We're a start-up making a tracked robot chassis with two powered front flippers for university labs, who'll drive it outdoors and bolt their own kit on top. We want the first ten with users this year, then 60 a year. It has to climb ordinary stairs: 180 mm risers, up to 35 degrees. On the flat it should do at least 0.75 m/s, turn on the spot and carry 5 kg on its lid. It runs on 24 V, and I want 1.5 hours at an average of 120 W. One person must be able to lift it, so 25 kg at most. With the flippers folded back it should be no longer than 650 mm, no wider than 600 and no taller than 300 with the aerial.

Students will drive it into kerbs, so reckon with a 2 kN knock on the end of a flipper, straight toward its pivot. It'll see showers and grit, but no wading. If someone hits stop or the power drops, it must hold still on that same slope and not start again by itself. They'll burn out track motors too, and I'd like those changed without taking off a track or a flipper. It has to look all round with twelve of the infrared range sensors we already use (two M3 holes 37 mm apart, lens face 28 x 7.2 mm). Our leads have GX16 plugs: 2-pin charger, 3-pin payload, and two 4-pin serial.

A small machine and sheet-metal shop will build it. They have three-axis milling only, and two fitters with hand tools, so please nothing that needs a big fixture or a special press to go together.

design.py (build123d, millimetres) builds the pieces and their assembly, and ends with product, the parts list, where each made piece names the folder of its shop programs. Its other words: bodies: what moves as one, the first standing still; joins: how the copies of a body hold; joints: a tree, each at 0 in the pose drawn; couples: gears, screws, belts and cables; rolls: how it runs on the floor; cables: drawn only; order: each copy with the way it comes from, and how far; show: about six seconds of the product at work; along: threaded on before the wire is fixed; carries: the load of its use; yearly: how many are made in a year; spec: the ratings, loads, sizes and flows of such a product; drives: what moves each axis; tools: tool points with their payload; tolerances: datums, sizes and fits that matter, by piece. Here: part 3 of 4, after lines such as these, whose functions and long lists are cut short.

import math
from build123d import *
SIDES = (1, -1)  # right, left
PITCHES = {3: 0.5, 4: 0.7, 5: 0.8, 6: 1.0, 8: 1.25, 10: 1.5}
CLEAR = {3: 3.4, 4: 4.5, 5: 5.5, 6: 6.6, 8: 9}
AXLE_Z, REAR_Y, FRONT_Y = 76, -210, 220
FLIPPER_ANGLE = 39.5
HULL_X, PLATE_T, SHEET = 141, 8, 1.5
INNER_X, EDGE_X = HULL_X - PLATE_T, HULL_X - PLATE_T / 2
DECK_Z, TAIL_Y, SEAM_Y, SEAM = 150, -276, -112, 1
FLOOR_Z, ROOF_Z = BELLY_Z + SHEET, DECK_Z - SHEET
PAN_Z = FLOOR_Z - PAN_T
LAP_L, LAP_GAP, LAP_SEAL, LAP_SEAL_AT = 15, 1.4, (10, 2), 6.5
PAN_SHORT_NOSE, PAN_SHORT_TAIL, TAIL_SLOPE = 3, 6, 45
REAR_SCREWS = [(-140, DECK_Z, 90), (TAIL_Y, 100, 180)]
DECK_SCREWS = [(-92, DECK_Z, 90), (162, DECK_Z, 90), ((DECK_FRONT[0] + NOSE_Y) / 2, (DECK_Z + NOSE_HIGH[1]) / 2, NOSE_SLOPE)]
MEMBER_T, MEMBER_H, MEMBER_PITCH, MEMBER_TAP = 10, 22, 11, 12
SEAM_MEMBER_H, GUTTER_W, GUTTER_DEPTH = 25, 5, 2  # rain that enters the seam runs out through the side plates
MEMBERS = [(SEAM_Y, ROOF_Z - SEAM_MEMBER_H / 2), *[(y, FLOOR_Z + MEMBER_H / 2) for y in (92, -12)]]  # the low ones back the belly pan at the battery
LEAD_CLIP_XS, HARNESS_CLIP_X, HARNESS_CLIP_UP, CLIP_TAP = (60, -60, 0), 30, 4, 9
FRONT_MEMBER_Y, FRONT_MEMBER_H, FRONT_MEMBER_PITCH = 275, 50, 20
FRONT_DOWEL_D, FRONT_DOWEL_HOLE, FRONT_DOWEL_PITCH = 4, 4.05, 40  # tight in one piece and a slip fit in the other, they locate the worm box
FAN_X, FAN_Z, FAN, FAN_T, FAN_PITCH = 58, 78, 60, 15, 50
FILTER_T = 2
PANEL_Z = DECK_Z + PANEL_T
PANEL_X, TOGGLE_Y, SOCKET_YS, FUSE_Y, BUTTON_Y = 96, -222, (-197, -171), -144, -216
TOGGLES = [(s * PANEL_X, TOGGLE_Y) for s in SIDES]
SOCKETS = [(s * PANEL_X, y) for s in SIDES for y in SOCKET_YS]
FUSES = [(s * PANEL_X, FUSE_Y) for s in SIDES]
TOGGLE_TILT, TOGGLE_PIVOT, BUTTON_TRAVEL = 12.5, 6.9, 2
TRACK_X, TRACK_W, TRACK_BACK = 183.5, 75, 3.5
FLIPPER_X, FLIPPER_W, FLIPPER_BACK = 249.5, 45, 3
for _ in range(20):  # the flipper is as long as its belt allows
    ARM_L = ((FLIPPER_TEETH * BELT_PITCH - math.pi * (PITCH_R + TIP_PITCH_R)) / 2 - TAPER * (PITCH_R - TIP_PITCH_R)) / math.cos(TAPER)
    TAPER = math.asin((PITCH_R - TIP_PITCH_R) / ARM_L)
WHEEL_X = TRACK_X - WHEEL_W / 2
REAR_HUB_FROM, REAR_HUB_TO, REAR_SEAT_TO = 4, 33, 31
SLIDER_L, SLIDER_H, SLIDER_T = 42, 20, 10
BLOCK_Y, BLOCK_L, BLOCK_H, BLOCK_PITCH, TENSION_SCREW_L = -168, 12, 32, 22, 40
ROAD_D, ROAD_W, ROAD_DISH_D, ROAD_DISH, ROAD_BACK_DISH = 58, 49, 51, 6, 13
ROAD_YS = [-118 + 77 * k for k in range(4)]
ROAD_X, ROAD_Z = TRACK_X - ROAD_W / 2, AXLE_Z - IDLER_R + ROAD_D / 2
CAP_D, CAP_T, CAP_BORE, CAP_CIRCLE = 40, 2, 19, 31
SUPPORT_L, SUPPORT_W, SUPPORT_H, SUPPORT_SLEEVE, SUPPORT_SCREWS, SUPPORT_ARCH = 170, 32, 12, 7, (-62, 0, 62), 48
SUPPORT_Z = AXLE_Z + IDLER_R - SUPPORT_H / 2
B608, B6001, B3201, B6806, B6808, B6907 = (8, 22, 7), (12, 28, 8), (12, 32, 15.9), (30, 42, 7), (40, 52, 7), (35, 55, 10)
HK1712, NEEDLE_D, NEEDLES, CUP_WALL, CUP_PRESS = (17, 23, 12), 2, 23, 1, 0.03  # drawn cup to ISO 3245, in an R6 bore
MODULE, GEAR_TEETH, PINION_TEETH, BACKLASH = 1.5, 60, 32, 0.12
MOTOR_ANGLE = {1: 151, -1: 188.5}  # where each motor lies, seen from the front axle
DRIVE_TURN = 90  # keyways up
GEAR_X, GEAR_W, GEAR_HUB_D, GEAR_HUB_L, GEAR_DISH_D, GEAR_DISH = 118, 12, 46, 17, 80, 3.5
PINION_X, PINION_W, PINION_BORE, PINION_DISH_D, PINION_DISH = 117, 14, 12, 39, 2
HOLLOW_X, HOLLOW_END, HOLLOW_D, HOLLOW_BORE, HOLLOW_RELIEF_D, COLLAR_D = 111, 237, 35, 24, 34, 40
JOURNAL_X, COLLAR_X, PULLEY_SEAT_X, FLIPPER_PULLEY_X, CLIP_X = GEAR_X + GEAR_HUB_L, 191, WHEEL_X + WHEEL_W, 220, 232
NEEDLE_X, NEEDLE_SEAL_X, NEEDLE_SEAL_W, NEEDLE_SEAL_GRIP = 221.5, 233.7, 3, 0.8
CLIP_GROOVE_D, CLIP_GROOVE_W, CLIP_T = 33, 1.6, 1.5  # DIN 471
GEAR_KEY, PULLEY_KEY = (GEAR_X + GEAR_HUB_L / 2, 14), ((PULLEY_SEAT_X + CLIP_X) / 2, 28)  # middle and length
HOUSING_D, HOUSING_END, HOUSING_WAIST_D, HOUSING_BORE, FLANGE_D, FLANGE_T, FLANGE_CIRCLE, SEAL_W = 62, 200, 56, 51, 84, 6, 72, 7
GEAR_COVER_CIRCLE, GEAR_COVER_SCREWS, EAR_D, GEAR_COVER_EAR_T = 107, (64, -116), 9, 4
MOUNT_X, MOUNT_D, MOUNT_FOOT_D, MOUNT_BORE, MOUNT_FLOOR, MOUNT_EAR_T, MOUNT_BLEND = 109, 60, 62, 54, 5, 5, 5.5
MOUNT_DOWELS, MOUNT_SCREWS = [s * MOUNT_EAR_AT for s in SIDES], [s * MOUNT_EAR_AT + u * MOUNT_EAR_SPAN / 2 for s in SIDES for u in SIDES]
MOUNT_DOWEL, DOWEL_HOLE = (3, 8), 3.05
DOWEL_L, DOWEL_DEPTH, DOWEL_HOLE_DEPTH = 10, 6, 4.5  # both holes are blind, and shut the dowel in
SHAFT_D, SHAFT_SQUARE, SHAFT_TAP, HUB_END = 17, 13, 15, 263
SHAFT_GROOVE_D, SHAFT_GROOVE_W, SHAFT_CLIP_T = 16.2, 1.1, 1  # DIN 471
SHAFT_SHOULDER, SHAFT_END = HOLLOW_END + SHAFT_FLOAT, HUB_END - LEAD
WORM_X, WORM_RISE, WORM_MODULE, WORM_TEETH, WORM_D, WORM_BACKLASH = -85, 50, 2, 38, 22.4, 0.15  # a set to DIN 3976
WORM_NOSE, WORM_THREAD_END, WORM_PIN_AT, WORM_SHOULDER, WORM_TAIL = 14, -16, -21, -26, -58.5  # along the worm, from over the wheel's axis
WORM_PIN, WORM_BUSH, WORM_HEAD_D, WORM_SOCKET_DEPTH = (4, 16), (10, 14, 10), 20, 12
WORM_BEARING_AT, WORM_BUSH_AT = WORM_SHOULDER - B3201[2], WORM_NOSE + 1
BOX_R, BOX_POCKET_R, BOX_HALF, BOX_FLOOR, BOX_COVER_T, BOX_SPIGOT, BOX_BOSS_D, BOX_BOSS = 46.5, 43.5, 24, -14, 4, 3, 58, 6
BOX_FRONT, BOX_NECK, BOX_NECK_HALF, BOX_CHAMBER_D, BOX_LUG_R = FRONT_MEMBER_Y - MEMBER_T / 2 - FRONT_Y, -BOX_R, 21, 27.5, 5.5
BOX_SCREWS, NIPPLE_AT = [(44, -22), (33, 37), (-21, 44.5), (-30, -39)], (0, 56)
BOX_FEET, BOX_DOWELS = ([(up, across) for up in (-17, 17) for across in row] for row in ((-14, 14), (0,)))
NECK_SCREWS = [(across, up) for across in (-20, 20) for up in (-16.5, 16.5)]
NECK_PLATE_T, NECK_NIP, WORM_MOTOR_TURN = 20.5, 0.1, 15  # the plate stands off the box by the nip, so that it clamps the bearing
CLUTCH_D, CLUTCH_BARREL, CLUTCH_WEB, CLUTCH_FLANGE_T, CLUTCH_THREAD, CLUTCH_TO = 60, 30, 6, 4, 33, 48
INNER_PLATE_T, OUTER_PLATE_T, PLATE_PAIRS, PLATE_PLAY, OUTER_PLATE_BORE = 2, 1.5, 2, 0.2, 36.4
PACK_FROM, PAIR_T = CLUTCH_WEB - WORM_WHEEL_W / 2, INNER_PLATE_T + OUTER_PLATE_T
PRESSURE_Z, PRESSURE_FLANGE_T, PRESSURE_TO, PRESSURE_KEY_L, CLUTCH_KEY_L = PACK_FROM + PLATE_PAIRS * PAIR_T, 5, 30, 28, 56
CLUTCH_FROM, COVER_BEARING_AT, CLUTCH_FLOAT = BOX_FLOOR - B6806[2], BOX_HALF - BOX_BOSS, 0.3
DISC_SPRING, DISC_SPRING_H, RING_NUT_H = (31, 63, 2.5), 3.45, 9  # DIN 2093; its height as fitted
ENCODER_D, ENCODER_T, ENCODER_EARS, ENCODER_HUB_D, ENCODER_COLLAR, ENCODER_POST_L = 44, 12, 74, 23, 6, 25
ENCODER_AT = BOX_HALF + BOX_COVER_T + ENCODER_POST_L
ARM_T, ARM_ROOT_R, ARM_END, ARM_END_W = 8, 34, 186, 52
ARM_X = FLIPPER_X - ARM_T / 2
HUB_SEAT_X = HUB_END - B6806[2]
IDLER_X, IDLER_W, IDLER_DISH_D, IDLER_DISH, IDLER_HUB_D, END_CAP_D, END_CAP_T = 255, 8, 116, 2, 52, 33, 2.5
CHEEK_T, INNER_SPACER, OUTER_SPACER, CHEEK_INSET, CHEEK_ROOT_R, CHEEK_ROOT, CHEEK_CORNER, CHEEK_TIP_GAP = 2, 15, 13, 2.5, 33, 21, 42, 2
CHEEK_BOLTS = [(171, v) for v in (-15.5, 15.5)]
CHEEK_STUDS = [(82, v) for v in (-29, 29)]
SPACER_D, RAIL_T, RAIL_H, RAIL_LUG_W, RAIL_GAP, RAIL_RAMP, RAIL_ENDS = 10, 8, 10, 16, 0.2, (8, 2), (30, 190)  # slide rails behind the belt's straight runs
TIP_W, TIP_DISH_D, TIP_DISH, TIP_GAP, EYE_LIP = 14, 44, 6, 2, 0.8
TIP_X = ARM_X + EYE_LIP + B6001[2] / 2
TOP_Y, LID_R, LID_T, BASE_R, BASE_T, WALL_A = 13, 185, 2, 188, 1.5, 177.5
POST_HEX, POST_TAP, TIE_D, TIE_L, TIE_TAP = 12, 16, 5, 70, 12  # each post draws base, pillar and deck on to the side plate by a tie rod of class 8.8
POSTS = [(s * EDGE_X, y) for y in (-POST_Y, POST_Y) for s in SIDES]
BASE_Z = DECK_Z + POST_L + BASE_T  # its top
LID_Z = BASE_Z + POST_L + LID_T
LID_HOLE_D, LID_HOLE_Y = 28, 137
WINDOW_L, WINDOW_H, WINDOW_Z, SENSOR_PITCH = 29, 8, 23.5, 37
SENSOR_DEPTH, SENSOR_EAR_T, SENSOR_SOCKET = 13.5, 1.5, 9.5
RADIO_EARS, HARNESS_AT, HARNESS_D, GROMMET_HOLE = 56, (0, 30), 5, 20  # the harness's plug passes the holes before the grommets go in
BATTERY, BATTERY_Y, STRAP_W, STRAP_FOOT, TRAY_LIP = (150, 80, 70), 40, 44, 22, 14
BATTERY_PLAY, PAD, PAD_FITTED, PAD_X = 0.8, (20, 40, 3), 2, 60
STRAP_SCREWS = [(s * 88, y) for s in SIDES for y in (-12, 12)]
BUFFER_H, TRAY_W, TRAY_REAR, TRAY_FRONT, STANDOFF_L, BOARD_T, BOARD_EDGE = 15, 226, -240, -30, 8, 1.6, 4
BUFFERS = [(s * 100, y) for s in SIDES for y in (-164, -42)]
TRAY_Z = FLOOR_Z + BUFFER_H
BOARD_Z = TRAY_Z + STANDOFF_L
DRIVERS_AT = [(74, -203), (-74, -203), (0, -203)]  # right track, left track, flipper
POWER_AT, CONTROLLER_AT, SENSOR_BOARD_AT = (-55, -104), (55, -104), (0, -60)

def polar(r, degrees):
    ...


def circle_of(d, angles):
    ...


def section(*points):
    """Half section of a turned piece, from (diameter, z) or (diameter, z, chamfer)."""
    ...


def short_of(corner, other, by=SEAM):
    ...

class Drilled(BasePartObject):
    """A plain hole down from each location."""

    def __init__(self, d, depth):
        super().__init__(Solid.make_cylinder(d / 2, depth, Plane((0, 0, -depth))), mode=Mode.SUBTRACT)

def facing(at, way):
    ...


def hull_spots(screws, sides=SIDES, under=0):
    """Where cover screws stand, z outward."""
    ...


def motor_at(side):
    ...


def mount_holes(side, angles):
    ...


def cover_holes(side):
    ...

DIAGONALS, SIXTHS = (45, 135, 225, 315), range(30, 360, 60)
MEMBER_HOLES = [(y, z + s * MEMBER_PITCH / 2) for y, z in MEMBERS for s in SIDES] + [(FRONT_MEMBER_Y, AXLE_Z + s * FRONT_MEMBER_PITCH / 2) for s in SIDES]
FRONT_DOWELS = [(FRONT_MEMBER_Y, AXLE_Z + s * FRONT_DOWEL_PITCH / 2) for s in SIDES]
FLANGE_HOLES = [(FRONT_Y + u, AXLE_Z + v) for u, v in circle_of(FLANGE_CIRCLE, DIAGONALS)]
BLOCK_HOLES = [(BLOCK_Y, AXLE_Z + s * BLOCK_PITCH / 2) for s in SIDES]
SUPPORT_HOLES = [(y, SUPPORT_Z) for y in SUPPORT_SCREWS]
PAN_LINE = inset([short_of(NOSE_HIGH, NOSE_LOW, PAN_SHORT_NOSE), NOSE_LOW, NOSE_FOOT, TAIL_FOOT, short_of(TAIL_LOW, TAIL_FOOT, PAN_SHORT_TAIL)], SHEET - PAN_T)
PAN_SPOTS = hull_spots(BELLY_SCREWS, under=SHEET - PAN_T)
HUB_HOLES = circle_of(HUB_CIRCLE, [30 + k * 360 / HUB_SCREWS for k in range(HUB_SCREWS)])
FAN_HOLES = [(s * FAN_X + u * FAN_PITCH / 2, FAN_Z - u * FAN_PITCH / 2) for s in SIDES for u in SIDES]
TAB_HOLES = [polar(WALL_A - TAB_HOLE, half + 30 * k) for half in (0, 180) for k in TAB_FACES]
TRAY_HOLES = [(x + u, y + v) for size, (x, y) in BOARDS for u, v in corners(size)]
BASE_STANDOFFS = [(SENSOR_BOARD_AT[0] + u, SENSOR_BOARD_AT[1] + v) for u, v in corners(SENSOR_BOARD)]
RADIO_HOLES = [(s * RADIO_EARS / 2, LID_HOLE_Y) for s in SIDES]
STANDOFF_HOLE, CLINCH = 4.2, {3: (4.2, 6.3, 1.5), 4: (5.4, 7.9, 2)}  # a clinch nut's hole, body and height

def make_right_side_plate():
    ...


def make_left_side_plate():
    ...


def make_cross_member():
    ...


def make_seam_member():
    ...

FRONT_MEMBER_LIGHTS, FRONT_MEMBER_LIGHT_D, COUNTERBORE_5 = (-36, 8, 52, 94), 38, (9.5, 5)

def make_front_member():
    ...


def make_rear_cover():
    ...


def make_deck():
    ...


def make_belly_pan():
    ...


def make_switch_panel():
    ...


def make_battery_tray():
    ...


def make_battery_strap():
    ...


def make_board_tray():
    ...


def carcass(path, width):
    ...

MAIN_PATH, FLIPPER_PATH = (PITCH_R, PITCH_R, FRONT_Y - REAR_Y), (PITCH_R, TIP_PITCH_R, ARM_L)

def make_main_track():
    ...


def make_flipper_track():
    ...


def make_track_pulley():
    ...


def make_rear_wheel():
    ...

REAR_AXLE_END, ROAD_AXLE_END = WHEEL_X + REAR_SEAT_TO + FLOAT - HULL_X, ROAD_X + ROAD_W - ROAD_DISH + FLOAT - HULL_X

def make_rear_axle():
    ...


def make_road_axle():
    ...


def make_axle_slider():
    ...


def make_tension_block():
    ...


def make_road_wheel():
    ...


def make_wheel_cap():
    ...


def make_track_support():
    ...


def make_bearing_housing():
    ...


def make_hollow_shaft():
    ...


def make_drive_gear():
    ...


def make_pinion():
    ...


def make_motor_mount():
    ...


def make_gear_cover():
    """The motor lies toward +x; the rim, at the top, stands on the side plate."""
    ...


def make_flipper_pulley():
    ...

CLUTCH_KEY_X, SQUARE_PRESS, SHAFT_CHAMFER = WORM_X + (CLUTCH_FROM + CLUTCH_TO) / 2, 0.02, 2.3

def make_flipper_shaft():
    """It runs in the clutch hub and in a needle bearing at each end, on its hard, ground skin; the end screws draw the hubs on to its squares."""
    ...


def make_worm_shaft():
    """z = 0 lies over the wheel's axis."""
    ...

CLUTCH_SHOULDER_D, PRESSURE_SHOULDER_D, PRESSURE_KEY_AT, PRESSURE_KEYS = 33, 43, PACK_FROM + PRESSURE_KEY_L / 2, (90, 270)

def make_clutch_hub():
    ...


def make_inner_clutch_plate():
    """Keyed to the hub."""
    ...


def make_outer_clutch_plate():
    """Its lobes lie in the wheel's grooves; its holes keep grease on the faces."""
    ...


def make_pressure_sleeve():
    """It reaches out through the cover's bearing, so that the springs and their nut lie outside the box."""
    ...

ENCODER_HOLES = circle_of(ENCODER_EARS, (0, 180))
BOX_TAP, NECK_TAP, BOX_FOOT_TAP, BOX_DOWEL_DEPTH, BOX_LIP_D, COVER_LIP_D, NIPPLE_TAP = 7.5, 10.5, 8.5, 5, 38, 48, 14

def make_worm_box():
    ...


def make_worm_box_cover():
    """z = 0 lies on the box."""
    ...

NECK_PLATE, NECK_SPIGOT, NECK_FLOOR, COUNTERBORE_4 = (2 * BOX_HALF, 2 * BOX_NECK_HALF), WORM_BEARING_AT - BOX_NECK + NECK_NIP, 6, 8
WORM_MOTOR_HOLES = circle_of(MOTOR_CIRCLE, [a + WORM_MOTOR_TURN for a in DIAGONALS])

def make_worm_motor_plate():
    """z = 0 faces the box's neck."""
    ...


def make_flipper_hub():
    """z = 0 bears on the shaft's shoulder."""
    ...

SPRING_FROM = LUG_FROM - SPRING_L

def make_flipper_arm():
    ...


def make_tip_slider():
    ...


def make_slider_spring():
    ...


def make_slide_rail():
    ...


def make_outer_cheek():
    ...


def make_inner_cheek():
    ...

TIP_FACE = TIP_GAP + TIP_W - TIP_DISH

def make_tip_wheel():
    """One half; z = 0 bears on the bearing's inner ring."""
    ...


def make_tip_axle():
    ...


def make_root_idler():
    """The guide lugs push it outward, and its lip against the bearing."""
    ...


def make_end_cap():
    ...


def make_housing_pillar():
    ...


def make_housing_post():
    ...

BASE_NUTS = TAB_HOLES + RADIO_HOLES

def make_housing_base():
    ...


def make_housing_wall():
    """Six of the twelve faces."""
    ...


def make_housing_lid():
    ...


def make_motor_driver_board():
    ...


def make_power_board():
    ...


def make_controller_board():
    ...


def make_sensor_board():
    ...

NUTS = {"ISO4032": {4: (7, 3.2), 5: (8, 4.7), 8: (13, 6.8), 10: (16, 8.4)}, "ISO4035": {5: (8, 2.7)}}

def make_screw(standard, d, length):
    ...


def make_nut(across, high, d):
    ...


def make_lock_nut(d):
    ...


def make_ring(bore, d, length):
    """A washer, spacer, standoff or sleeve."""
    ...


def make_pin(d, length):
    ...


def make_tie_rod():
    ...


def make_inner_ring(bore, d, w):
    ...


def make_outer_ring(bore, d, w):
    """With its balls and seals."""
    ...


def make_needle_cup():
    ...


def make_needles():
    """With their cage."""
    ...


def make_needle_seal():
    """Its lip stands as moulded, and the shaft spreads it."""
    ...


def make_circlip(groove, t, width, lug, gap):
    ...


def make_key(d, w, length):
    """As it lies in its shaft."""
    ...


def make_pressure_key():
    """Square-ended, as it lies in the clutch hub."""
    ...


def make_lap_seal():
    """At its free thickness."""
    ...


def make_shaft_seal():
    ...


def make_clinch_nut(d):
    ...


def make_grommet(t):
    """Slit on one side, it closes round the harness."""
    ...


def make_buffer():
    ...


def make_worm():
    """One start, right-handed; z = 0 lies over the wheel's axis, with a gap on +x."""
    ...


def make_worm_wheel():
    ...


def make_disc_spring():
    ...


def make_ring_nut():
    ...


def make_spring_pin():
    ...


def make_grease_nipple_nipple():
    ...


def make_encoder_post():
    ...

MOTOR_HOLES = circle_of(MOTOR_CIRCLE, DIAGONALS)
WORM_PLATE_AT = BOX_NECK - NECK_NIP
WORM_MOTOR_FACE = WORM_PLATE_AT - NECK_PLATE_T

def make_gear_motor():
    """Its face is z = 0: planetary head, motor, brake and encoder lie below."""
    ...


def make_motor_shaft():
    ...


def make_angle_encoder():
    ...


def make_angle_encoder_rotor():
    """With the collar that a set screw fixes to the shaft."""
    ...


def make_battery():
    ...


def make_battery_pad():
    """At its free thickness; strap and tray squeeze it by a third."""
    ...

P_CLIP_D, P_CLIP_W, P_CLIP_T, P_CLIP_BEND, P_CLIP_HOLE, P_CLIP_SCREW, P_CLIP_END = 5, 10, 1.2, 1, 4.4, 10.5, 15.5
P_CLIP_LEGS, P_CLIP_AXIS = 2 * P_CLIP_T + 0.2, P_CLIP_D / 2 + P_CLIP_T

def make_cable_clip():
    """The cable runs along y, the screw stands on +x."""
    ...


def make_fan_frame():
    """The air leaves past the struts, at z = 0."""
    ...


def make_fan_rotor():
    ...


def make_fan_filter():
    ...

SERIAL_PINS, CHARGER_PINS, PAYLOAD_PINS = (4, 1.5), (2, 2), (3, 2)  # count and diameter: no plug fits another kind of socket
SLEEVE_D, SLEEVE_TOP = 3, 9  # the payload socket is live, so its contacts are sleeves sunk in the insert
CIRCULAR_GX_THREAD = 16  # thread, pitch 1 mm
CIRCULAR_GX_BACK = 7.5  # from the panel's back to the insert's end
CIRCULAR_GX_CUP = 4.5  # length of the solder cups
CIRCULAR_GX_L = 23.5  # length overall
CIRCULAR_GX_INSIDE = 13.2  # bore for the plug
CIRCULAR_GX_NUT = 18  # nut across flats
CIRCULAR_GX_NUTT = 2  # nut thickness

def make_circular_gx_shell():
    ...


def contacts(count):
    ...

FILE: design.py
def make_circular_gx_insert(count, d, top=1):
    with BuildPart() as insert:
        with Locations((0, 0, -CIRCULAR_GX_BACK)):
            Cylinder(CIRCULAR_GX_INSIDE / 2, CIRCULAR_GX_BACK + top, align=(Align.CENTER, Align.CENTER, Align.MIN))
        with Locations(*contacts(count)):
            Hole(d / 2 + 0.03)
    return insert.part


def make_circular_gx_pins(count, d):
    with BuildPart() as pins:
        with BuildSketch(Plane.XY.offset(-CIRCULAR_GX_BACK - CIRCULAR_GX_CUP)), Locations(*contacts(count)):
            Circle(d / 2)
        extrude(amount=CIRCULAR_GX_L - 2)
        chamfer(pins.faces().group_by(Axis.Z)[-1].edges(), 0.2 * d)
        with BuildSketch(Plane.XY.offset(-CIRCULAR_GX_BACK - CIRCULAR_GX_CUP)), Locations(*contacts(count)):  # hollow ends for the solder
            Circle(0.32 * d)
        extrude(amount=CIRCULAR_GX_CUP - 0.5, mode=Mode.SUBTRACT)
    return pins.part


def make_circular_gx_sleeves(count, d):
    with BuildPart() as sleeves:
        with BuildSketch(Plane.XY.offset(-CIRCULAR_GX_BACK - CIRCULAR_GX_CUP)), Locations(*contacts(count)):
            Circle(SLEEVE_D / 2)
        extrude(amount=CIRCULAR_GX_BACK + CIRCULAR_GX_CUP + SLEEVE_TOP - 2)
        with Locations(*[(x, y, SLEEVE_TOP - 2) for x, y in contacts(count)]):
            Drilled(d, SLEEVE_TOP - 2)
    return sleeves.part


def make_circular_gx_nut():
    with BuildPart() as nut:
        with BuildSketch(Plane.XY.offset(2)):
            RegularPolygon(CIRCULAR_GX_NUT / 2, 6, major_radius=False)
            Circle(CIRCULAR_GX_THREAD / 2 + 0.04, mode=Mode.SUBTRACT)
        extrude(amount=CIRCULAR_GX_NUTT)
    return nut.part


def make_toggle_body():
    with BuildPart() as p:
        Box(13.2, 12.2, 9.7, align=(Align.CENTER, Align.CENTER, Align.MAX))
        revolve(section((0, 0), (6, 0), (6, 9, 0.3), (4.4, 9), (3.7, TOGGLE_PIVOT), (3.7, TOGGLE_PIVOT - 1.85), (0, TOGGLE_PIVOT - 1.85)), Axis.Z)
        with Locations((0, 0, -9.7)), GridLocations(4.7, 4.8, 3, 2):
            Box(0.8, 2, 4.2, align=(Align.CENTER, Align.CENTER, Align.MAX))
    return p.part


def make_toggle_lever():
    with BuildPart() as p:
        Sphere(1.8)
        revolve(section((0, 0), (2.2, 0), (3, 12.6, 0.6), (0, 12.6)), Axis.Z)
    return p.part


def make_button_body():
    """z = 0 lies on the panel."""
    with BuildPart() as p:
        revolve(section((0, -28), (16, -28), (16, -14), (19, -14), (19, 0), (25, 0), (25, 12, 0.8), (21.1, 12), (21.1, 5), (0, 5)), Axis.Z)
    return p.part


def make_button_cap():
    with BuildPart() as p:
        revolve(section((0, 5 + BUTTON_TRAVEL), (21, 5 + BUTTON_TRAVEL), (21, 15, 1), (0, 15)), Axis.Z)
    return p.part


def make_fuse_holder():
    with BuildPart() as p:
        revolve(section((0, -26), (10, -26), (10, -12), (12, -12), (12, 0), (16, 0), (16, 3), (14, 3), (14, 13, 1), (0, 13)), Axis.Z)
        with Locations((0, 0, 13)):
            Box(1.5, 11, 3, mode=Mode.SUBTRACT)
    return p.part


def make_range_sensor():
    """z = 0 is the face of its lenses; the ears and the socket are at its back."""
    with BuildPart() as p:
        with BuildSketch(Plane.XY.offset(-SENSOR_DEPTH)):
            SlotOverall(44.5, 7.5)
        extrude(amount=SENSOR_EAR_T)
        with BuildSketch(Plane.XY.offset(-SENSOR_DEPTH)):
            Rectangle(29.5, 13)
            with Locations((0, SENSOR_SOCKET)):
                Rectangle(10, 6)
        extrude(amount=6.3)
        with BuildSketch():
            RectangleRounded(WINDOW_L - 1, WINDOW_H - 0.8, 1)
        extrude(amount=-SENSOR_DEPTH)
        with GridLocations(19, 0, 2, 1):
            Drilled(5.5, 1.5)
        with GridLocations(SENSOR_PITCH, 0, 2, 1):
            Hole(1.6)
    return p.part


HEXAGON_STANDOFF_M = 3  # thread, major diameter
HEXAGON_STANDOFF_L = 12  # length
HEXAGON_STANDOFF_AF = 5.5  # width across flats
HEXAGON_STANDOFF_DEPTH = 6.0  # thread depth from each end; half of L where it runs right through


def make_hexagon_standoff_standoff():
    up = (Align.CENTER, Align.CENTER, Align.MIN)
    with BuildPart() as standoff:
        Cylinder(0.59 * HEXAGON_STANDOFF_AF, HEXAGON_STANDOFF_L, align=up)
        chamfer(standoff.edges().filter_by(GeomType.CIRCLE), 0.08 * HEXAGON_STANDOFF_AF)  # turned ends, which cut the hexagon's corners
        with BuildSketch():
            RegularPolygon(HEXAGON_STANDOFF_AF / 2, 6, major_radius=False, rotation=30)
        extrude(amount=HEXAGON_STANDOFF_L, mode=Mode.INTERSECT)
        with Locations((0, 0, 0), (0, 0, HEXAGON_STANDOFF_L - HEXAGON_STANDOFF_DEPTH)):
            Cylinder(HEXAGON_STANDOFF_M / 2, HEXAGON_STANDOFF_DEPTH, align=up, mode=Mode.SUBTRACT)  # threads, at their major diameter
    return standoff.part


def make_radio():
    with BuildPart() as p:
        with BuildSketch():
            RectangleRounded(RADIO_EARS + 8, 12, 2)
            with GridLocations(RADIO_EARS, 0, 2, 1):
                Circle(CLEAR[3] / 2, mode=Mode.SUBTRACT)
        extrude(amount=2)
        Box(46, 30, 12, align=(Align.CENTER, Align.CENTER, Align.MIN))
        revolve(section((0, 12), (9, 12), (9, 24), (5.5, 30), (4.5, 70, 1), (0, 70)), Axis.Z)
    return p.part


# ---------------------------------------------------------------- places

def out(side, x, y, z, turn=0):
    """On that side of the robot: z outward, x turned up from forward."""
    return Plane((side * x, y, z), (0, 1, 0), (side, 0, 0)).location * Rot(0, 0, side * turn)


def inward(side, x, y, z, turn=0):
    return out(-side, -x, y, z, turn)


def axle(side, x, turn=DRIVE_TURN):
    return out(side, x, FRONT_Y, AXLE_Z, turn)


def arm(side, x, u=0, v=0):
    return axle(side, x, FLIPPER_ANGLE) * Pos(u, v)


def motor(side, x):
    return out(side, x, *motor_at(side), MOTOR_ANGLE[side] + 180)


def pinion(side, x):
    a = MOTOR_ANGLE[side]
    return out(side, x, *motor_at(side), a + 180 + 180 / PINION_TEETH - (DRIVE_TURN - a) * GEAR_TEETH / PINION_TEETH)


def box(z, turn=0):
    return axle(1, WORM_X + z, turn)


def worm(z):
    return Plane((WORM_X, FRONT_Y + z, AXLE_Z + WORM_RISE), (0, 0, -1), (0, 1, 0)).location


def ahead(x, y, z):
    return Plane((x, y, z), (1, 0, 0), (0, 1, 0)).location


def wall_face(k, r):
    return Pos(0, TOP_Y, BASE_Z + WINDOW_Z) * Plane((*polar(r, 30 * k), 0), (*polar(1, 30 * k + 90), 0), (*polar(1, 30 * k), 0)).location


FLIP = Rot(180, 0, 0)
ROADS = [(s, y) for s in SIDES for y in ROAD_YS]
ROAD_FACE_X = ROAD_X + ROAD_W - ROAD_DISH
CHEEK_OUT_X, CHEEK_IN_X = ARM_X + ARM_T + OUTER_SPACER, ARM_X - INNER_SPACER - CHEEK_T
TIP_FACES = [arm(s, TIP_X, ARM_L) * way * Pos(0, 0, B6001[2] / 2) for s in SIDES for way in (Pos(), FLIP)]
ENCODER_SEAT = box(ENCODER_AT) * FLIP
NEEDLE_BEARINGS = [axle(s, NEEDLE_X + HK1712[2] / 2) for s in SIDES]
LAP_SEALS = [Plane((0, *short_of(PAN_LINE[end], PAN_LINE[bend], LAP_SEAL_AT)), (1, 0, 0), (0, *polar(1, way))).location for end, bend, way in ((0, 1, 0), (-1, -2, 270 - TAIL_SLOPE))]
ROTOR = box(ENCODER_AT + ENCODER_T + ENCODER_COLLAR, 90) * FLIP
WORM_PLATE = ahead(WORM_X, FRONT_Y + WORM_PLATE_AT, AXLE_Z + WORM_RISE)
RAILS = [at for s in SIDES for x in (CHEEK_OUT_X - RAIL_T, CHEEK_IN_X + CHEEK_T) for at in (arm(s, x), arm(s, x + RAIL_T) * FLIP)]
CHARGER_AT, PAYLOAD_AT, SERIALS_AT = Pos(*SOCKETS[0], ROOF_Z), Pos(*SOCKETS[1], ROOF_Z), [Pos(*at, ROOF_Z) for at in SOCKETS[2:]]
SOCKET_NUT = Pos(0, 0, PANEL_Z - ROOF_Z - 2)
TRAY_TOP = FLOOR_Z + SHEET
BATTERY_Z, FAN_Y = TRAY_TOP + PAD_FITTED, TAIL_Y + SHEET + FILTER_T
SENSOR_BOARD_Z = BASE_Z - BASE_T + STANDOFF_L
FANS = [ahead(FAN_X, FAN_Y, FAN_Z), ahead(-FAN_X, FAN_Y + FAN_T, FAN_Z) * FLIP]  # the left one draws air in, the right one blows it out
SENSOR_POST_L = SENSOR_DEPTH - SENSOR_EAR_T
SENSOR_EARS = [wall_face(k, WALL_A - SHEET) * Pos(s * SENSOR_PITCH / 2, 0) for k in range(12) for s in SIDES]

CLIPS = [*[Plane((x, SEAM_Y, ROOF_Z - SEAM_MEMBER_H), (1 if x >= 0 else -1, 0, 0), (0, 0, -1)).location for x in LEAD_CLIP_XS],  # at their screws: three motor leads, then the harness
         Plane((HARNESS_CLIP_X, SEAM_Y + MEMBER_T / 2, MEMBERS[0][1] + HARNESS_CLIP_UP), (0, 0, 1), (0, 1, 0)).location]
BEARINGS = {  # the sizes, then each place
    "Drive bearing": (B6907, [axle(s, x) for s in SIDES for x in (JOURNAL_X, COLLAR_X - B6907[2])]),
    "Box bearing": (B6806, [box(CLUTCH_FROM)]),
    "Cover bearing": (B6808, [box(COVER_BEARING_AT - CLUTCH_FLOAT)]),
    "Worm bearing": (B3201, [worm(WORM_BEARING_AT)]),
    "Rear bearing": (B6001, [out(s, WHEEL_X + z, REAR_Y, AXLE_Z) for s in SIDES for z in (REAR_HUB_FROM, REAR_SEAT_TO - B6001[2])]),
    "Road bearing": (B608, [out(s, x, y, ROAD_Z) for s, y in ROADS for x in (ROAD_X + ROAD_BACK_DISH, ROAD_FACE_X - B608[2])]),
    "Idler bearing": (B6806, [axle(s, HUB_SEAT_X) for s in SIDES]),
    "Tip bearing": (B6001, [arm(s, ARM_X + EYE_LIP, ARM_L) for s in SIDES])}
SCREWS = {  # standard, thread, length, finish, then each place
    "Member screw": ("ISO7380", 5, 16, "blackened steel", [out(s, HULL_X, y, z) for s in SIDES for y, z in MEMBER_HOLES]),
    "Rear cover screw with thread lock": ("ISO7380", 4, 10, "blackened steel", hull_spots(REAR_SCREWS)),
    "Deck screw with thread lock": ("ISO7380", 4, 10, "blackened steel", hull_spots(DECK_SCREWS)),
    "Belly screw with thread lock": ("ISO7380", 4, 10, "blackened steel", PAN_SPOTS),
    "Housing screw": ("ISO4762", 5, 12, "blackened steel", [out(s, HULL_X + FLANGE_T, y, z) for s in SIDES for y, z in FLANGE_HOLES]),
    "Mount screw with thread lock": ("ISO4762", 4, 12, "blackened steel", [inward(s, INNER_X - MOUNT_EAR_T, y, z) for s in SIDES for y, z in mount_holes(s, MOUNT_SCREWS)]),
    "Gear cover screw with thread lock": ("ISO7380", 4, 10, "blackened steel", [inward(s, INNER_X - GEAR_COVER_EAR_T, y, z) for s in SIDES for y, z in cover_holes(s)]),
    "Track motor screw with thread lock": ("ISO7380", 4, 10, "blackened steel", [motor(s, MOUNT_X + MOUNT_FLOOR) * Pos(at) for s in SIDES for at in MOTOR_HOLES]),
    "Pinion screw with thread lock": ("ISO7380", 4, 10, "blackened steel", [pinion(s, PINION_X + PINION_W - PINION_DISH + 1) for s in SIDES]),
    "Block screw": ("ISO4762", 4, 16, "blackened steel", [inward(s, INNER_X - SLIDER_T, y, z) for s in SIDES for y, z in BLOCK_HOLES]),
    "Tension screw": ("ISO4026", 5, TENSION_SCREW_L, "stainless steel", [ahead(s * (INNER_X - SLIDER_T / 2), REAR_Y + SLIDER_L / 2 + TENSION_SCREW_L, AXLE_Z) for s in SIDES]),
    "Support screw": ("ISO4762", 4, 40, "blackened steel", [out(s, HULL_X + SUPPORT_W + 0.8, y, z) for s in SIDES for y, z in SUPPORT_HOLES]),
    "Rear wheel screw with thread lock": ("ISO7380", 6, 12, "blackened steel", [out(s, HULL_X + REAR_AXLE_END + 1.6, REAR_Y, AXLE_Z) for s in SIDES]),
    "Road wheel screw with thread lock": ("ISO7380", 4, 8, "blackened steel", [out(s, HULL_X + ROAD_AXLE_END + 1, y, ROAD_Z) for s, y in ROADS]),
    "Cap screw": ("TAPPING", 2.2, 6.5, "stainless steel", [out(s, ROAD_FACE_X + CAP_T, y, ROAD_Z) * Pos(at) for s, y in ROADS for at in circle_of(CAP_CIRCLE, DIAGONALS)]),
    "Box cover screw": ("ISO4762", 4, 10, "blackened steel", [box(BOX_HALF + BOX_COVER_T) * Pos(at) for at in BOX_SCREWS]),
    "Box foot screw": ("ISO4762", 5, 12, "blackened steel", [ahead(WORM_X + across, FRONT_MEMBER_Y + MEMBER_T / 2 - COUNTERBORE_5[1], AXLE_Z + up) for up, across in BOX_FEET]),
    "Motor plate screw": ("ISO4762", 4, 30, "blackened steel", [WORM_PLATE * Pos(*at, -NECK_PLATE_T) * FLIP for at in NECK_SCREWS]),
    "Flipper motor screw with thread lock": ("ISO4762", 4, 12, "blackened steel", [WORM_PLATE * Pos(*at, NECK_FLOOR - NECK_PLATE_T) for at in WORM_MOTOR_HOLES]),
    "Encoder set screw with thread lock": ("ISO4026", 3, 3, "blackened steel", [ROTOR * facing((SHAFT_D / 2 + 3, 0, ENCODER_COLLAR / 2), (1, 0, 0))]),
    "Encoder screw": ("ISO4762", 3, 8, "blackened steel", [box(ENCODER_AT + 2) * Pos(at) for at in ENCODER_HOLES]),
    "Hub screw with thread lock": ("ISO10642", 5, 16, "blackened steel", [arm(s, ARM_X + ARM_T, *at) for s in SIDES for at in HUB_HOLES]),
    "Shaft end screw with thread lock": ("ISO7380", 6, 16, "stainless steel", [axle(s, HUB_END + END_CAP_T) for s in SIDES]),
    "Tip screw with thread lock": ("ISO7380", 5, 10, "stainless steel", [at * Pos(0, 0, TIP_FACE + 1.2) for at in TIP_FACES]),
    "Cheek bolt": ("ISO7380", 5, 45, "blackened steel", [arm(s, CHEEK_OUT_X + CHEEK_T, *at) for s in SIDES for at in CHEEK_BOLTS]),
    "Fan screw": ("ISO7380", 4, 25, "blackened steel", [ahead(x, TAIL_Y, z) * FLIP for x, z in FAN_HOLES]),
    "Strap screw with thread lock": ("ISO7380", 4, 8, "blackened steel", [Pos(x, BATTERY_Y + y, PAN_Z) * FLIP for x, y in STRAP_SCREWS]),
    "Buffer screw with thread lock": ("ISO7380", 4, 6, "blackened steel", [Pos(x, y, z) * way for z, way in ((TRAY_Z + SHEET, Pos()), (PAN_Z, FLIP)) for x, y in BUFFERS]),
    "Board screw": ("ISO7045", 3, 6, "stainless steel", [Pos(x, y, BOARD_Z + BOARD_T) for x, y in TRAY_HOLES] + [Pos(x, TOP_Y + y, SENSOR_BOARD_Z + BOARD_T) for x, y in BASE_STANDOFFS]),
    "Wall screw": ("ISO7045", 3, 6, "stainless steel", [Pos(x, TOP_Y + y, BASE_Z + SHEET) for x, y in TAB_HOLES]),
    "Radio screw": ("ISO7045", 3, 6, "stainless steel", [Pos(x, TOP_Y + y, BASE_Z + 2) for x, y in RADIO_HOLES]),
    "Sensor screw": ("ISO7380", 3, 6, "stainless steel", [at * way for way in (Pos(0, 0, SHEET), Pos(0, 0, -SENSOR_DEPTH) * FLIP) for at in SENSOR_EARS]),
    "Clip screw with thread lock": ("ISO7380", 4, 10, "blackened steel", [at * Pos(0, 0, P_CLIP_LEGS + 0.8) for at in CLIPS]),
    "Rear lid screw with thread lock": ("ISO7045", 4, 10, "stainless steel", [Pos(x, TOP_Y + y, LID_Z) for x, y in POSTS[:2]]),
    "Front lid screw with thread lock": ("ISO7380", 4, 10, "blackened steel", [Pos(x, TOP_Y + y, LID_Z) for x, y in POSTS[2:]])}


def copies(part, places):
    return [at * part for at in places]


def screws(name):
    return copies(make_screw(*SCREWS[name][:3]), SCREWS[name][4])


def rings(name, make):
    return copies(make(*BEARINGS[name][0]), BEARINGS[name][1])


def nuts(standard, d, places):
    return copies(make_nut(*NUTS[standard][d], d), places)


if __name__ == "__main__":
    assembly = Compound(children=[
        out(1, INNER_X, 0, 0) * make_right_side_plate(),  # Right side plate-1
        out(1, -HULL_X, 0, 0) * make_left_side_plate(),  # Left side plate-1
        Pos(0, *MEMBERS[0]) * make_seam_member(),  # Seam member-1
        *copies(make_cross_member(), [Pos(0, y, z) for y, z in MEMBERS[1:]]),  # Cross member
        Pos(0, FRONT_MEMBER_Y, AXLE_Z) * make_front_member(),  # Front member-1
        *copies(make_pin(FRONT_DOWEL_D, DOWEL_L), [out(s, INNER_X - DOWEL_DEPTH, y, z) for s in SIDES for y, z in FRONT_DOWELS]),  # Member dowel
        *copies(make_pin(FRONT_DOWEL_D, DOWEL_L), [ahead(WORM_X + across, FRONT_Y + BOX_FRONT - BOX_DOWEL_DEPTH, AXLE_Z + up) for up, across in BOX_DOWELS]),  # Box dowel
        Pos() * make_rear_cover(),  # Rear cover-1
        Pos() * make_deck(),  # Deck-1
        Pos() * make_belly_pan(),  # Belly pan-1
        *copies(make_lap_seal(), LAP_SEALS),  # Lap seal
        Pos(0, 0, DECK_Z) * make_switch_panel(),  # Switch panel-1
        *copies(make_main_track(), [axle(s, TRACK_X, 180) for s in SIDES]),  # Main track
        *copies(carcass(MAIN_PATH, TRACK_W), [axle(s, TRACK_X, 180) for s in SIDES]),  # Main carcass
        *copies(make_track_pulley(), [axle(s, WHEEL_X) for s in SIDES]),  # Track pulley
        *copies(make_rear_wheel(), [out(s, WHEEL_X, REAR_Y, AXLE_Z, DRIVE_TURN) for s in SIDES]),  # Rear wheel
        *copies(make_rear_axle(), [out(s, HULL_X, REAR_Y, AXLE_Z) for s in SIDES]),  # Rear axle
        *copies(make_ring(6.4, 18, 1.6), [out(s, HULL_X + REAR_AXLE_END, REAR_Y, AXLE_Z) for s in SIDES]),  # Rear wheel washer
        *copies(make_axle_slider(), [inward(s, INNER_X, REAR_Y, AXLE_Z) for s in SIDES]),  # Axle slider
        *copies(make_lock_nut(10), [inward(s, INNER_X - SLIDER_T, REAR_Y, AXLE_Z) for s in SIDES]),  # Rear axle nut
        *copies(make_tension_block(), [inward(s, INNER_X, BLOCK_Y, AXLE_Z) for s in SIDES]),  # Tension block
        *nuts("ISO4035", 5, [ahead(s * (INNER_X - SLIDER_T / 2), BLOCK_Y + BLOCK_L / 2, AXLE_Z) for s in SIDES]),  # Tension nut
        *copies(make_road_wheel(), [out(s, ROAD_X, y, ROAD_Z) for s, y in ROADS]),  # Road wheel
        *copies(make_wheel_cap(), [out(s, ROAD_FACE_X, y, ROAD_Z) for s, y in ROADS]),  # Wheel cap
        *copies(make_road_axle(), [out(s, HULL_X, y, ROAD_Z) for s, y in ROADS]),  # Road axle
        *copies(make_ring(4.3, 12, 1), [out(s, HULL_X + ROAD_AXLE_END, y, ROAD_Z) for s, y in ROADS]),  # Road wheel washer
        *copies(make_lock_nut(8), [inward(s, INNER_X, y, ROAD_Z) for s, y in ROADS]),  # Road axle nut
        *copies(make_track_support(), [out(1, x, 0, SUPPORT_Z) for x in (HULL_X, -HULL_X - SUPPORT_W)]),  # Track support
        *copies(make_ring(4.3, SUPPORT_SLEEVE, SUPPORT_W), [out(s, HULL_X, y, z) for s in SIDES for y, z in SUPPORT_HOLES]),  # Support sleeve
        *copies(make_ring(4.3, 9, 0.8), [out(s, HULL_X + SUPPORT_W, y, z) for s in SIDES for y, z in SUPPORT_HOLES]),  # Support washer
        *copies(make_bearing_housing(), [axle(s, INNER_X) for s in SIDES]),  # Bearing housing
        *copies(make_shaft_seal(), [axle(s, HOUSING_END - SEAL_W - 1) for s in SIDES]),  # Shaft seal
        *copies(make_hollow_shaft(), [axle(s, HOLLOW_X) for s in SIDES]),  # Hollow shaft
        *copies(make_needle_cup(), NEEDLE_BEARINGS),  # Shaft bearing cup
        *copies(make_needles(), NEEDLE_BEARINGS),  # Shaft bearing needles
        *copies(make_needle_seal(), [axle(s, NEEDLE_SEAL_X) for s in SIDES]),  # Needle seal
        *copies(make_key(HOLLOW_D, 6, GEAR_KEY[1]), [axle(s, GEAR_KEY[0]) for s in SIDES]),  # Gear key
        *copies(make_key(HOLLOW_D, 6, PULLEY_KEY[1]), [axle(s, PULLEY_KEY[0]) for s in SIDES]),  # Pulley key
        *copies(make_circlip(CLIP_GROOVE_D, CLIP_T, 3.9, 5.6, 5), [axle(s, x) for s in SIDES for x in (GEAR_X - CLIP_T, CLIP_X)]),  # Drive circlip
        *copies(make_drive_gear(), [axle(s, GEAR_X) for s in SIDES]),  # Drive gear
        *copies(make_pinion(), [pinion(s, PINION_X) for s in SIDES]),  # Pinion
        *copies(make_ring(4.3, 16, 1), [pinion(s, PINION_X + PINION_W - PINION_DISH) for s in SIDES]),  # Pinion washer
        *copies(make_motor_mount(), [motor(s, MOUNT_X) for s in SIDES]),  # Motor mount
        *copies(make_gear_cover(), [axle(s, HOLLOW_X, MOTOR_ANGLE[s]) for s in SIDES]),  # Gear cover
        *copies(make_pin(*MOUNT_DOWEL), [out(s, INNER_X - MOUNT_EAR_T, y, z) for s in SIDES for y, z in mount_holes(s, MOUNT_DOWELS)]),  # Mount dowel
        *copies(make_gear_motor(), [motor(s, MOUNT_X) for s in SIDES]),  # Track motor
        *copies(make_motor_shaft(), [pinion(s, MOUNT_X) for s in SIDES]),  # Track motor shaft
        *copies(make_flipper_pulley(), [axle(s, FLIPPER_PULLEY_X) for s in SIDES]),  # Flipper pulley
        arm(1, 0) * make_flipper_shaft(),  # Flipper shaft-1
        arm(1, CLUTCH_KEY_X) * make_key(SHAFT_D, 5, CLUTCH_KEY_L),  # Clutch key-1
        *copies(make_circlip(SHAFT_GROOVE_D, SHAFT_CLIP_T, 2.3, 3.8, 3.3), [box(z, FLIPPER_ANGLE) for z in (CLUTCH_FROM - SHAFT_CLIP_T, CLUTCH_TO)]),  # Shaft circlip
        box(0) * make_worm_box(),  # Worm box-1
        box(BOX_HALF) * make_worm_box_cover(),  # Worm box cover-1
        box(BOX_HALF) * Pos(NIPPLE_AT) * make_grease_nipple_nipple(),  # Grease nipple-1
        box(0, 90) * make_worm_wheel(),  # Worm wheel-1
        box(0, FLIPPER_ANGLE) * make_clutch_hub(),  # Clutch hub-1
        *copies(make_inner_clutch_plate(), [box(PACK_FROM + k * PAIR_T, FLIPPER_ANGLE + PRESSURE_KEYS[0]) for k in range(PLATE_PAIRS)]),  # Inner clutch plate
        *copies(make_outer_clutch_plate(), [box(PACK_FROM + INNER_PLATE_T + k * PAIR_T, 90) for k in range(PLATE_PAIRS)]),  # Outer clutch plate
        *copies(make_pressure_key(), [box(PRESSURE_KEY_AT, FLIPPER_ANGLE + turn) for turn in PRESSURE_KEYS]),  # Pressure key
        box(0, FLIPPER_ANGLE + PRESSURE_KEYS[0]) * make_pressure_sleeve(),  # Pressure sleeve-1
        *copies(make_disc_spring(), [box(PRESSURE_TO + DISC_SPRING_H) * way for way in (FLIP, Pos())]),  # Clutch disc spring
        box(PRESSURE_TO + 2 * DISC_SPRING_H) * make_ring_nut(),  # Clutch nut-1
        worm(0) * make_worm(),  # Worm-1
        worm(0) * make_worm_shaft(),  # Worm shaft-1
        worm(WORM_PIN_AT) * Rot(90, 0, 0) * make_spring_pin(),  # Worm pin-1
        worm(WORM_BUSH_AT) * make_ring(*WORM_BUSH),  # Worm bush-1
        WORM_PLATE * make_worm_motor_plate(),  # Worm motor plate-1
        worm(WORM_MOTOR_FACE) * Rot(0, 0, WORM_MOTOR_TURN) * make_gear_motor(),  # Flipper motor-1
        worm(WORM_MOTOR_FACE) * make_motor_shaft(),  # Flipper motor shaft-1
        *copies(make_encoder_post(), [box(BOX_HALF + BOX_COVER_T) * Pos(at) for at in ENCODER_HOLES]),  # Encoder post
        ENCODER_SEAT * make_angle_encoder(),  # Angle encoder-1
        ROTOR * make_angle_encoder_rotor(),  # Angle encoder rotor-1
        *copies(make_flipper_track(), [arm(1, s * FLIPPER_X) for s in SIDES]),  # Flipper track
        *copies(carcass(FLIPPER_PATH, FLIPPER_W), [arm(1, s * FLIPPER_X) for s in SIDES]),  # Flipper carcass
        *copies(make_flipper_hub(), [arm(s, SHAFT_SHOULDER) for s in SIDES]),  # Flipper hub
        *copies(make_flipper_arm(), [arm(s, ARM_X) for s in SIDES]),  # Flipper arm
        *copies(make_tip_slider(), [arm(s, ARM_X) for s in SIDES]),  # Tip slider
        *copies(make_slider_spring(), [arm(s, FLIPPER_X, SPRING_FROM) * Rot(0, 90, 0) for s in SIDES]),  # Slider spring
        *copies(make_tip_axle(), [arm(s, TIP_X, ARM_L) for s in SIDES]),  # Tip axle
        *copies(make_tip_wheel(), TIP_FACES),  # Tip wheel
        *copies(make_ring(5.3, 15, 1.2), [at * Pos(0, 0, TIP_FACE) for at in TIP_FACES]),  # Tip washer
        *copies(make_root_idler(), [axle(s, IDLER_X) for s in SIDES]),  # Root idler
        *copies(make_end_cap(), [axle(s, HUB_END) for s in SIDES]),  # End cap
        *copies(make_outer_cheek(), [arm(s, CHEEK_OUT_X) for s in SIDES]),  # Outer cheek
        *copies(make_inner_cheek(), [arm(s, CHEEK_IN_X) for s in SIDES]),  # Inner cheek
        *copies(make_ring(5.3, SPACER_D, OUTER_SPACER), [arm(s, ARM_X + ARM_T, *at) for s in SIDES for at in CHEEK_BOLTS + CHEEK_STUDS]),  # Outer spacer
        *copies(make_ring(5.3, SPACER_D, INNER_SPACER), [arm(s, ARM_X - INNER_SPACER, *at) for s in SIDES for at in CHEEK_BOLTS + CHEEK_STUDS]),  # Inner spacer
        *copies(make_slide_rail(), RAILS),  # Slide rail
        *copies(make_pin(5, 45), [arm(s, CHEEK_OUT_X + CHEEK_T, *at) * FLIP for s in SIDES for at in CHEEK_STUDS]),  # Cheek stud
        *nuts("ISO4032", 5, [arm(s, CHEEK_IN_X, *at) * FLIP for s in SIDES for at in CHEEK_BOLTS]),  # Cheek nut with thread lock
        *nuts("ISO4032", 5, [arm(s, CHEEK_IN_X, *at) * FLIP for s in SIDES for at in CHEEK_STUDS]),  # Stud nut with thread lock
        Pos(0, BATTERY_Y, FLOOR_Z) * make_battery_tray(),  # Battery tray-1
        Pos(0, BATTERY_Y, BATTERY_Z) * make_battery(),  # Battery-1
        *copies(make_battery_pad(), [Pos(s * PAD_X, BATTERY_Y, BATTERY_Z + z) for z in (BATTERY[2], -PAD[2]) for s in SIDES]),  # Battery pad
        Pos(0, BATTERY_Y, TRAY_TOP) * make_battery_strap(),  # Battery strap-1
        *copies(make_clinch_nut(4), [Pos(x, BATTERY_Y + y, TRAY_TOP + SHEET) for x, y in STRAP_SCREWS]),  # Strap nut
        *copies(make_buffer(), [Pos(x, y, FLOOR_Z) for x, y in BUFFERS]),  # Buffer
        Pos(0, 0, TRAY_Z) * make_board_tray(),  # Board tray-1
        *copies(make_ring(3, STANDOFF_HOLE, STANDOFF_L), [Pos(x, y, TRAY_Z) for x, y in TRAY_HOLES] + [Pos(x, TOP_Y + y, BASE_Z - BASE_T) for x, y in BASE_STANDOFFS]),  # Standoff
        *copies(make_motor_driver_board(), [Pos(*at, BOARD_Z) for at in DRIVERS_AT]),  # Motor driver board
        Pos(*POWER_AT, BOARD_Z) * make_power_board(),  # Power board-1
        Pos(*CONTROLLER_AT, BOARD_Z) * make_controller_board(),  # Controller board-1
        *copies(make_fan_filter(), [ahead(s * FAN_X, TAIL_Y + SHEET, FAN_Z) for s in SIDES]),  # Fan filter
        *copies(make_fan_frame(), FANS),  # Fan frame
        *copies(make_fan_rotor(), FANS),  # Fan rotor
        *nuts("ISO4032", 4, [ahead(x, FAN_Y + FAN_T, z) for x, z in FAN_HOLES]),  # Fan nut with thread lock
        *copies(make_circular_gx_shell(), SERIALS_AT),  # Socket shell
        *copies(make_circular_gx_insert(*SERIAL_PINS), SERIALS_AT),  # Socket insert
        *copies(make_circular_gx_pins(*SERIAL_PINS), SERIALS_AT),  # Socket pins
        *copies(make_circular_gx_nut(), [at * SOCKET_NUT for at in SERIALS_AT]),  # Socket nut
        CHARGER_AT * make_circular_gx_shell(),  # Charger socket shell-1
        CHARGER_AT * make_circular_gx_insert(*CHARGER_PINS),  # Charger socket insert-1
        CHARGER_AT * make_circular_gx_pins(*CHARGER_PINS),  # Charger socket pins-1
        CHARGER_AT * SOCKET_NUT * make_circular_gx_nut(),  # Charger socket nut-1
        PAYLOAD_AT * make_circular_gx_shell(),  # Payload socket shell-1
        PAYLOAD_AT * make_circular_gx_insert(PAYLOAD_PINS[0], SLEEVE_D, SLEEVE_TOP),  # Payload socket insert-1
        PAYLOAD_AT * make_circular_gx_sleeves(*PAYLOAD_PINS),  # Payload socket pins-1
        PAYLOAD_AT * SOCKET_NUT * make_circular_gx_nut(),  # Payload socket nut-1
        *copies(make_toggle_body(), [Pos(*at, ROOF_Z) for at in TOGGLES]),  # Toggle switch
        *copies(make_toggle_lever(), [Pos(*at, ROOF_Z + TOGGLE_PIVOT) * Rot(0, -s * TOGGLE_TILT, 0) for s, at in zip(SIDES, TOGGLES)]),  # Toggle lever
        *copies(make_nut(8, 2, 6), [Pos(*at, PANEL_Z) for at in TOGGLES]),  # Toggle nut
        Pos(0, BUTTON_Y, PANEL_Z) * make_button_body(),  # Start button-1
        Pos(0, BUTTON_Y, PANEL_Z) * make_button_cap(),  # Start button cap-1
        Pos(0, BUTTON_Y, ROOF_Z) * FLIP * make_nut(22, 3, 19),  # Start button nut-1
        *copies(make_fuse_holder(), [Pos(*at, PANEL_Z) for at in FUSES]),  # Fuse holder
        *copies(make_nut(14, 3, 12), [Pos(*at, ROOF_Z) * FLIP for at in FUSES]),  # Fuse holder nut
        Pos(HARNESS_AT[0], TOP_Y + HARNESS_AT[1], ROOF_Z) * make_grommet(SHEET),  # Deck grommet-1
        Pos(HARNESS_AT[0], TOP_Y + HARNESS_AT[1], BASE_Z - BASE_T) * make_grommet(BASE_T),  # Base grommet-1
        *copies(make_cable_clip(), [at * Pos(-P_CLIP_SCREW, 0) for at in CLIPS]),  # Cable clip
        *copies(make_ring(4.3, 9, 0.8), [at * Pos(0, 0, P_CLIP_LEGS) for at in CLIPS]),  # Clip washer
        *copies(make_tie_rod(), [Pos(x, TOP_Y + y, ROOF_Z - TIE_TAP + 1 + TIE_L) for x, y in POSTS]),  # Tie rod with thread lock

        *copies(make_housing_pillar(), [Pos(x, TOP_Y + y, DECK_Z) for x, y in POSTS]),  # Housing pillar
        *copies(make_housing_post(), [Pos(x, TOP_Y + y, BASE_Z) * Rot(0, 0, 30) for x, y in POSTS]),  # Housing post
        Pos(0, TOP_Y, BASE_Z - BASE_T) * make_housing_base(),  # Housing base-1
        *copies(make_clinch_nut(3), [Pos(x, TOP_Y + y, BASE_Z - BASE_T) * FLIP for x, y in BASE_NUTS]),  # Base nut
        *copies(make_housing_wall(), [Pos(0, TOP_Y, BASE_Z) * Rot(0, 0, a) for a in (0, 180)]),  # Housing wall
        Pos(0, TOP_Y, LID_Z - LID_T) * make_housing_lid(),  # Housing lid-1
        *copies(make_range_sensor(), [wall_face(k, WALL_A - SHEET) for k in range(12)]),  # Range sensor
        *copies(make_hexagon_standoff_standoff(), [at * Pos(0, 0, -SENSOR_POST_L) for at in SENSOR_EARS]),  # Sensor standoff
        Pos(SENSOR_BOARD_AT[0], TOP_Y + SENSOR_BOARD_AT[1], SENSOR_BOARD_Z) * make_sensor_board(),  # Sensor board-1
        Pos(0, TOP_Y + LID_HOLE_Y, BASE_Z) * make_radio(),  # Radio-1
        *rings("Drive bearing", make_inner_ring),  # Drive bearing inner ring
        *rings("Drive bearing", make_outer_ring),  # Drive bearing outer ring
        *rings("Box bearing", make_inner_ring),  # Box bearing inner ring
        *rings("Box bearing", make_outer_ring),  # Box bearing outer ring
        *rings("Cover bearing", make_inner_ring),  # Cover bearing inner ring
        *rings("Cover bearing", make_outer_ring),  # Cover bearing outer ring
        *rings("Worm bearing", make_inner_ring),  # Worm bearing inner ring
        *rings("Worm bearing", make_outer_ring),  # Worm bearing outer ring
        *rings("Rear bearing", make_inner_ring),  # Rear bearing inner ring
        *rings("Rear bearing", make_outer_ring),  # Rear bearing outer ring
        *rings("Road bearing", make_inner_ring),  # Road bearing inner ring
        *rings("Road bearing", make_outer_ring),  # Road bearing outer ring
        *rings("Idler bearing", make_inner_ring),  # Idler bearing inner ring
        *rings("Idler bearing", make_outer_ring),  # Idler bearing outer ring
        *rings("Tip bearing", make_inner_ring),  # Tip bearing inner ring
        *rings("Tip bearing", make_outer_ring),  # Tip bearing outer ring
        *screws("Member screw"),  # Member screw
        *screws("Rear cover screw with thread lock"),  # Rear cover screw with thread lock
        *screws("Deck screw with thread lock"),  # Deck screw with thread lock
        *screws("Belly screw with thread lock"),  # Belly screw with thread lock
        *screws("Housing screw"),  # Housing screw
        *screws("Mount screw with thread lock"),  # Mount screw with thread lock
        *screws("Gear cover screw with thread lock"),  # Gear cover screw with thread lock
        *screws("Track motor screw with thread lock"),  # Track motor screw with thread lock
        *screws("Pinion screw with thread lock"),  # Pinion screw with thread lock
        *screws("Block screw"),  # Block screw
        *screws("Tension screw"),  # Tension screw
        *screws("Support screw"),  # Support screw
        *screws("Rear wheel screw with thread lock"),  # Rear wheel screw with thread lock
        *screws("Road wheel screw with thread lock"),  # Road wheel screw with thread lock
        *screws("Cap screw"),  # Cap screw
        *screws("Box cover screw"),  # Box cover screw
        *screws("Box foot screw"),  # Box foot screw
        *screws("Motor plate screw"),  # Motor plate screw
        *screws("Flipper motor screw with thread lock"),  # Flipper motor screw with thread lock
        *screws("Encoder set screw with thread lock"),  # Encoder set screw with thread lock
        *screws("Encoder screw"),  # Encoder screw
        *screws("Hub screw with thread lock"),  # Hub screw with thread lock
        *screws("Shaft end screw with thread lock"),  # Shaft end screw with thread lock
        *screws("Tip screw with thread lock"),  # Tip screw with thread lock
        *screws("Cheek bolt"),  # Cheek bolt
        *screws("Fan screw"),  # Fan screw
        *screws("Strap screw with thread lock"),  # Strap screw with thread lock
        *screws("Buffer screw with thread lock"),  # Buffer screw with thread lock
        *screws("Board screw"),  # Board screw
        *screws("Wall screw"),  # Wall screw
        *screws("Radio screw"),  # Radio screw
        *screws("Sensor screw"),  # Sensor screw
        *screws("Clip screw with thread lock"),  # Clip screw with thread lock
        *screws("Rear lid screw with thread lock"),  # Rear lid screw with thread lock
        *screws("Front lid screw with thread lock"),  # Front lid screw with thread lock
    ])


# ---------------------------------------------------------------- product

ALU, SHEET_ALU, BLACK, PAINT = "aluminium 6061-T6", "aluminium 5052-H32", "black anodised", "black paint"
MADE = {  # material, finish
    "Right side plate": (ALU, BLACK), "Left side plate": (ALU, BLACK), "Seam member": (ALU, "aluminium"), "Cross member": (ALU, "aluminium"), "Front member": (ALU, "aluminium"),
    "Rear cover": (SHEET_ALU, PAINT), "Deck": (SHEET_ALU, PAINT), "Belly pan": (SHEET_ALU, PAINT), "Switch panel": (SHEET_ALU, PAINT),
    "Main track": ("rubber NR", "black rubber"), "Flipper track": ("rubber NR", "black rubber"), "Track pulley": (ALU, BLACK), "Rear wheel": ("acetal (POM)", "black plastic"),
    "Rear axle": ("stainless steel 303", "stainless steel"), "Axle slider": (ALU, "aluminium"), "Tension block": (ALU, "aluminium"),
    "Road wheel": ("acetal (POM)", "black plastic"), "Wheel cap": (SHEET_ALU, BLACK), "Road axle": ("alloy steel 42CrMo4", "zinc steel"),
    "Track support": ("acetal (POM)", "black plastic"), "Bearing housing": (ALU, BLACK), "Hollow shaft": ("aluminium 7075-T6", BLACK),
    "Drive gear": ("case-hardening steel 16MnCr5", "blackened steel"), "Pinion": ("case-hardening steel 16MnCr5", "blackened steel"), "Motor mount": (ALU, "aluminium"),
    "Gear cover": ("PA12", "dark grey plastic"), "Flipper pulley": (ALU, BLACK), "Flipper shaft": ("hardened shaft steel", "steel"),
    "Worm box": (ALU, "aluminium"), "Worm box cover": (ALU, "aluminium"), "Clutch hub": ("steel C45", "blackened steel"), "Pressure sleeve": ("steel C45", "blackened steel"),
    "Inner clutch plate": ("spring steel", "steel"), "Outer clutch plate": ("phosphor bronze", "bronze"),
    "Worm shaft": ("alloy steel 42CrMo4", "steel"), "Worm motor plate": (ALU, "aluminium"), "Flipper hub": ("aluminium 7075-T6", BLACK),
    "Flipper arm": (ALU, BLACK), "Tip slider": (ALU, BLACK), "Tip axle": ("stainless steel 303", "stainless steel"), "Tip wheel": (ALU, BLACK), "Root idler": (ALU, BLACK),
    "Slider spring": ("spring steel", "zinc steel"), "Slide rail": ("acetal (POM)", "black plastic"),
    "End cap": (ALU, BLACK), "Outer cheek": (SHEET_ALU, BLACK), "Inner cheek": (SHEET_ALU, BLACK), "Battery tray": (SHEET_ALU, "aluminium"),
    "Battery strap": (SHEET_ALU, "aluminium"), "Board tray": (SHEET_ALU, "aluminium"), "Housing pillar": (ALU, BLACK), "Housing post": (ALU, BLACK), "Housing base": (SHEET_ALU, PAINT),
    "Housing wall": (SHEET_ALU, PAINT), "Housing lid": (SHEET_ALU, PAINT), "Motor driver board": ("FR4", "green plastic"), "Power board": ("FR4", "green plastic"),
    "Controller board": ("FR4", "green plastic"), "Sensor board": ("FR4", "blue plastic")}


def thread(male, d, at, way, length, pitch=None):
    return {"male": male, "d": d, "pitch": pitch or PITCHES[d], "from": list(at), "to": [a + length * w for a, w in zip(at, way)]}


def unit(name, material, finish, grams, *threads):
    return {"bought": name, "material": material, "finish": finish, "grams": grams, **({"threads": list(threads)} if threads else {})}


UP, DOWN, FORE, AFT = (0, 0, 1), (0, 0, -1), (0, 1, 0), (0, -1, 0)
# All three axes have the same unit. Its rotor gives 177 mN m at 6940 rpm and 6 A without a break, and the head passes 81 % of it.
# A track takes 168 mN m for 6.5 N m (48.75:1), and 20.8 V for 120 rpm at that load; the flippers take 110 to 150 mN m for 40 N m (988:1)
GEAR_MOTOR = ("planetary gear motor 42 mm, coreless brushed with graphite brushes and suppression capacitors, 24 V 150 W, 26:1, 267 rpm, 3.7 N m, "
              "spring-applied brake 0.3 N m 12 V 6 W on the rotor, 100-line encoder")
NEEDLE_BEARING = "drawn cup needle bearing HK1712, 17 x 23 x 12"
ENCODER = "hollow-shaft absolute magnetic encoder, bore 17 mm, 5 V, analogue output"
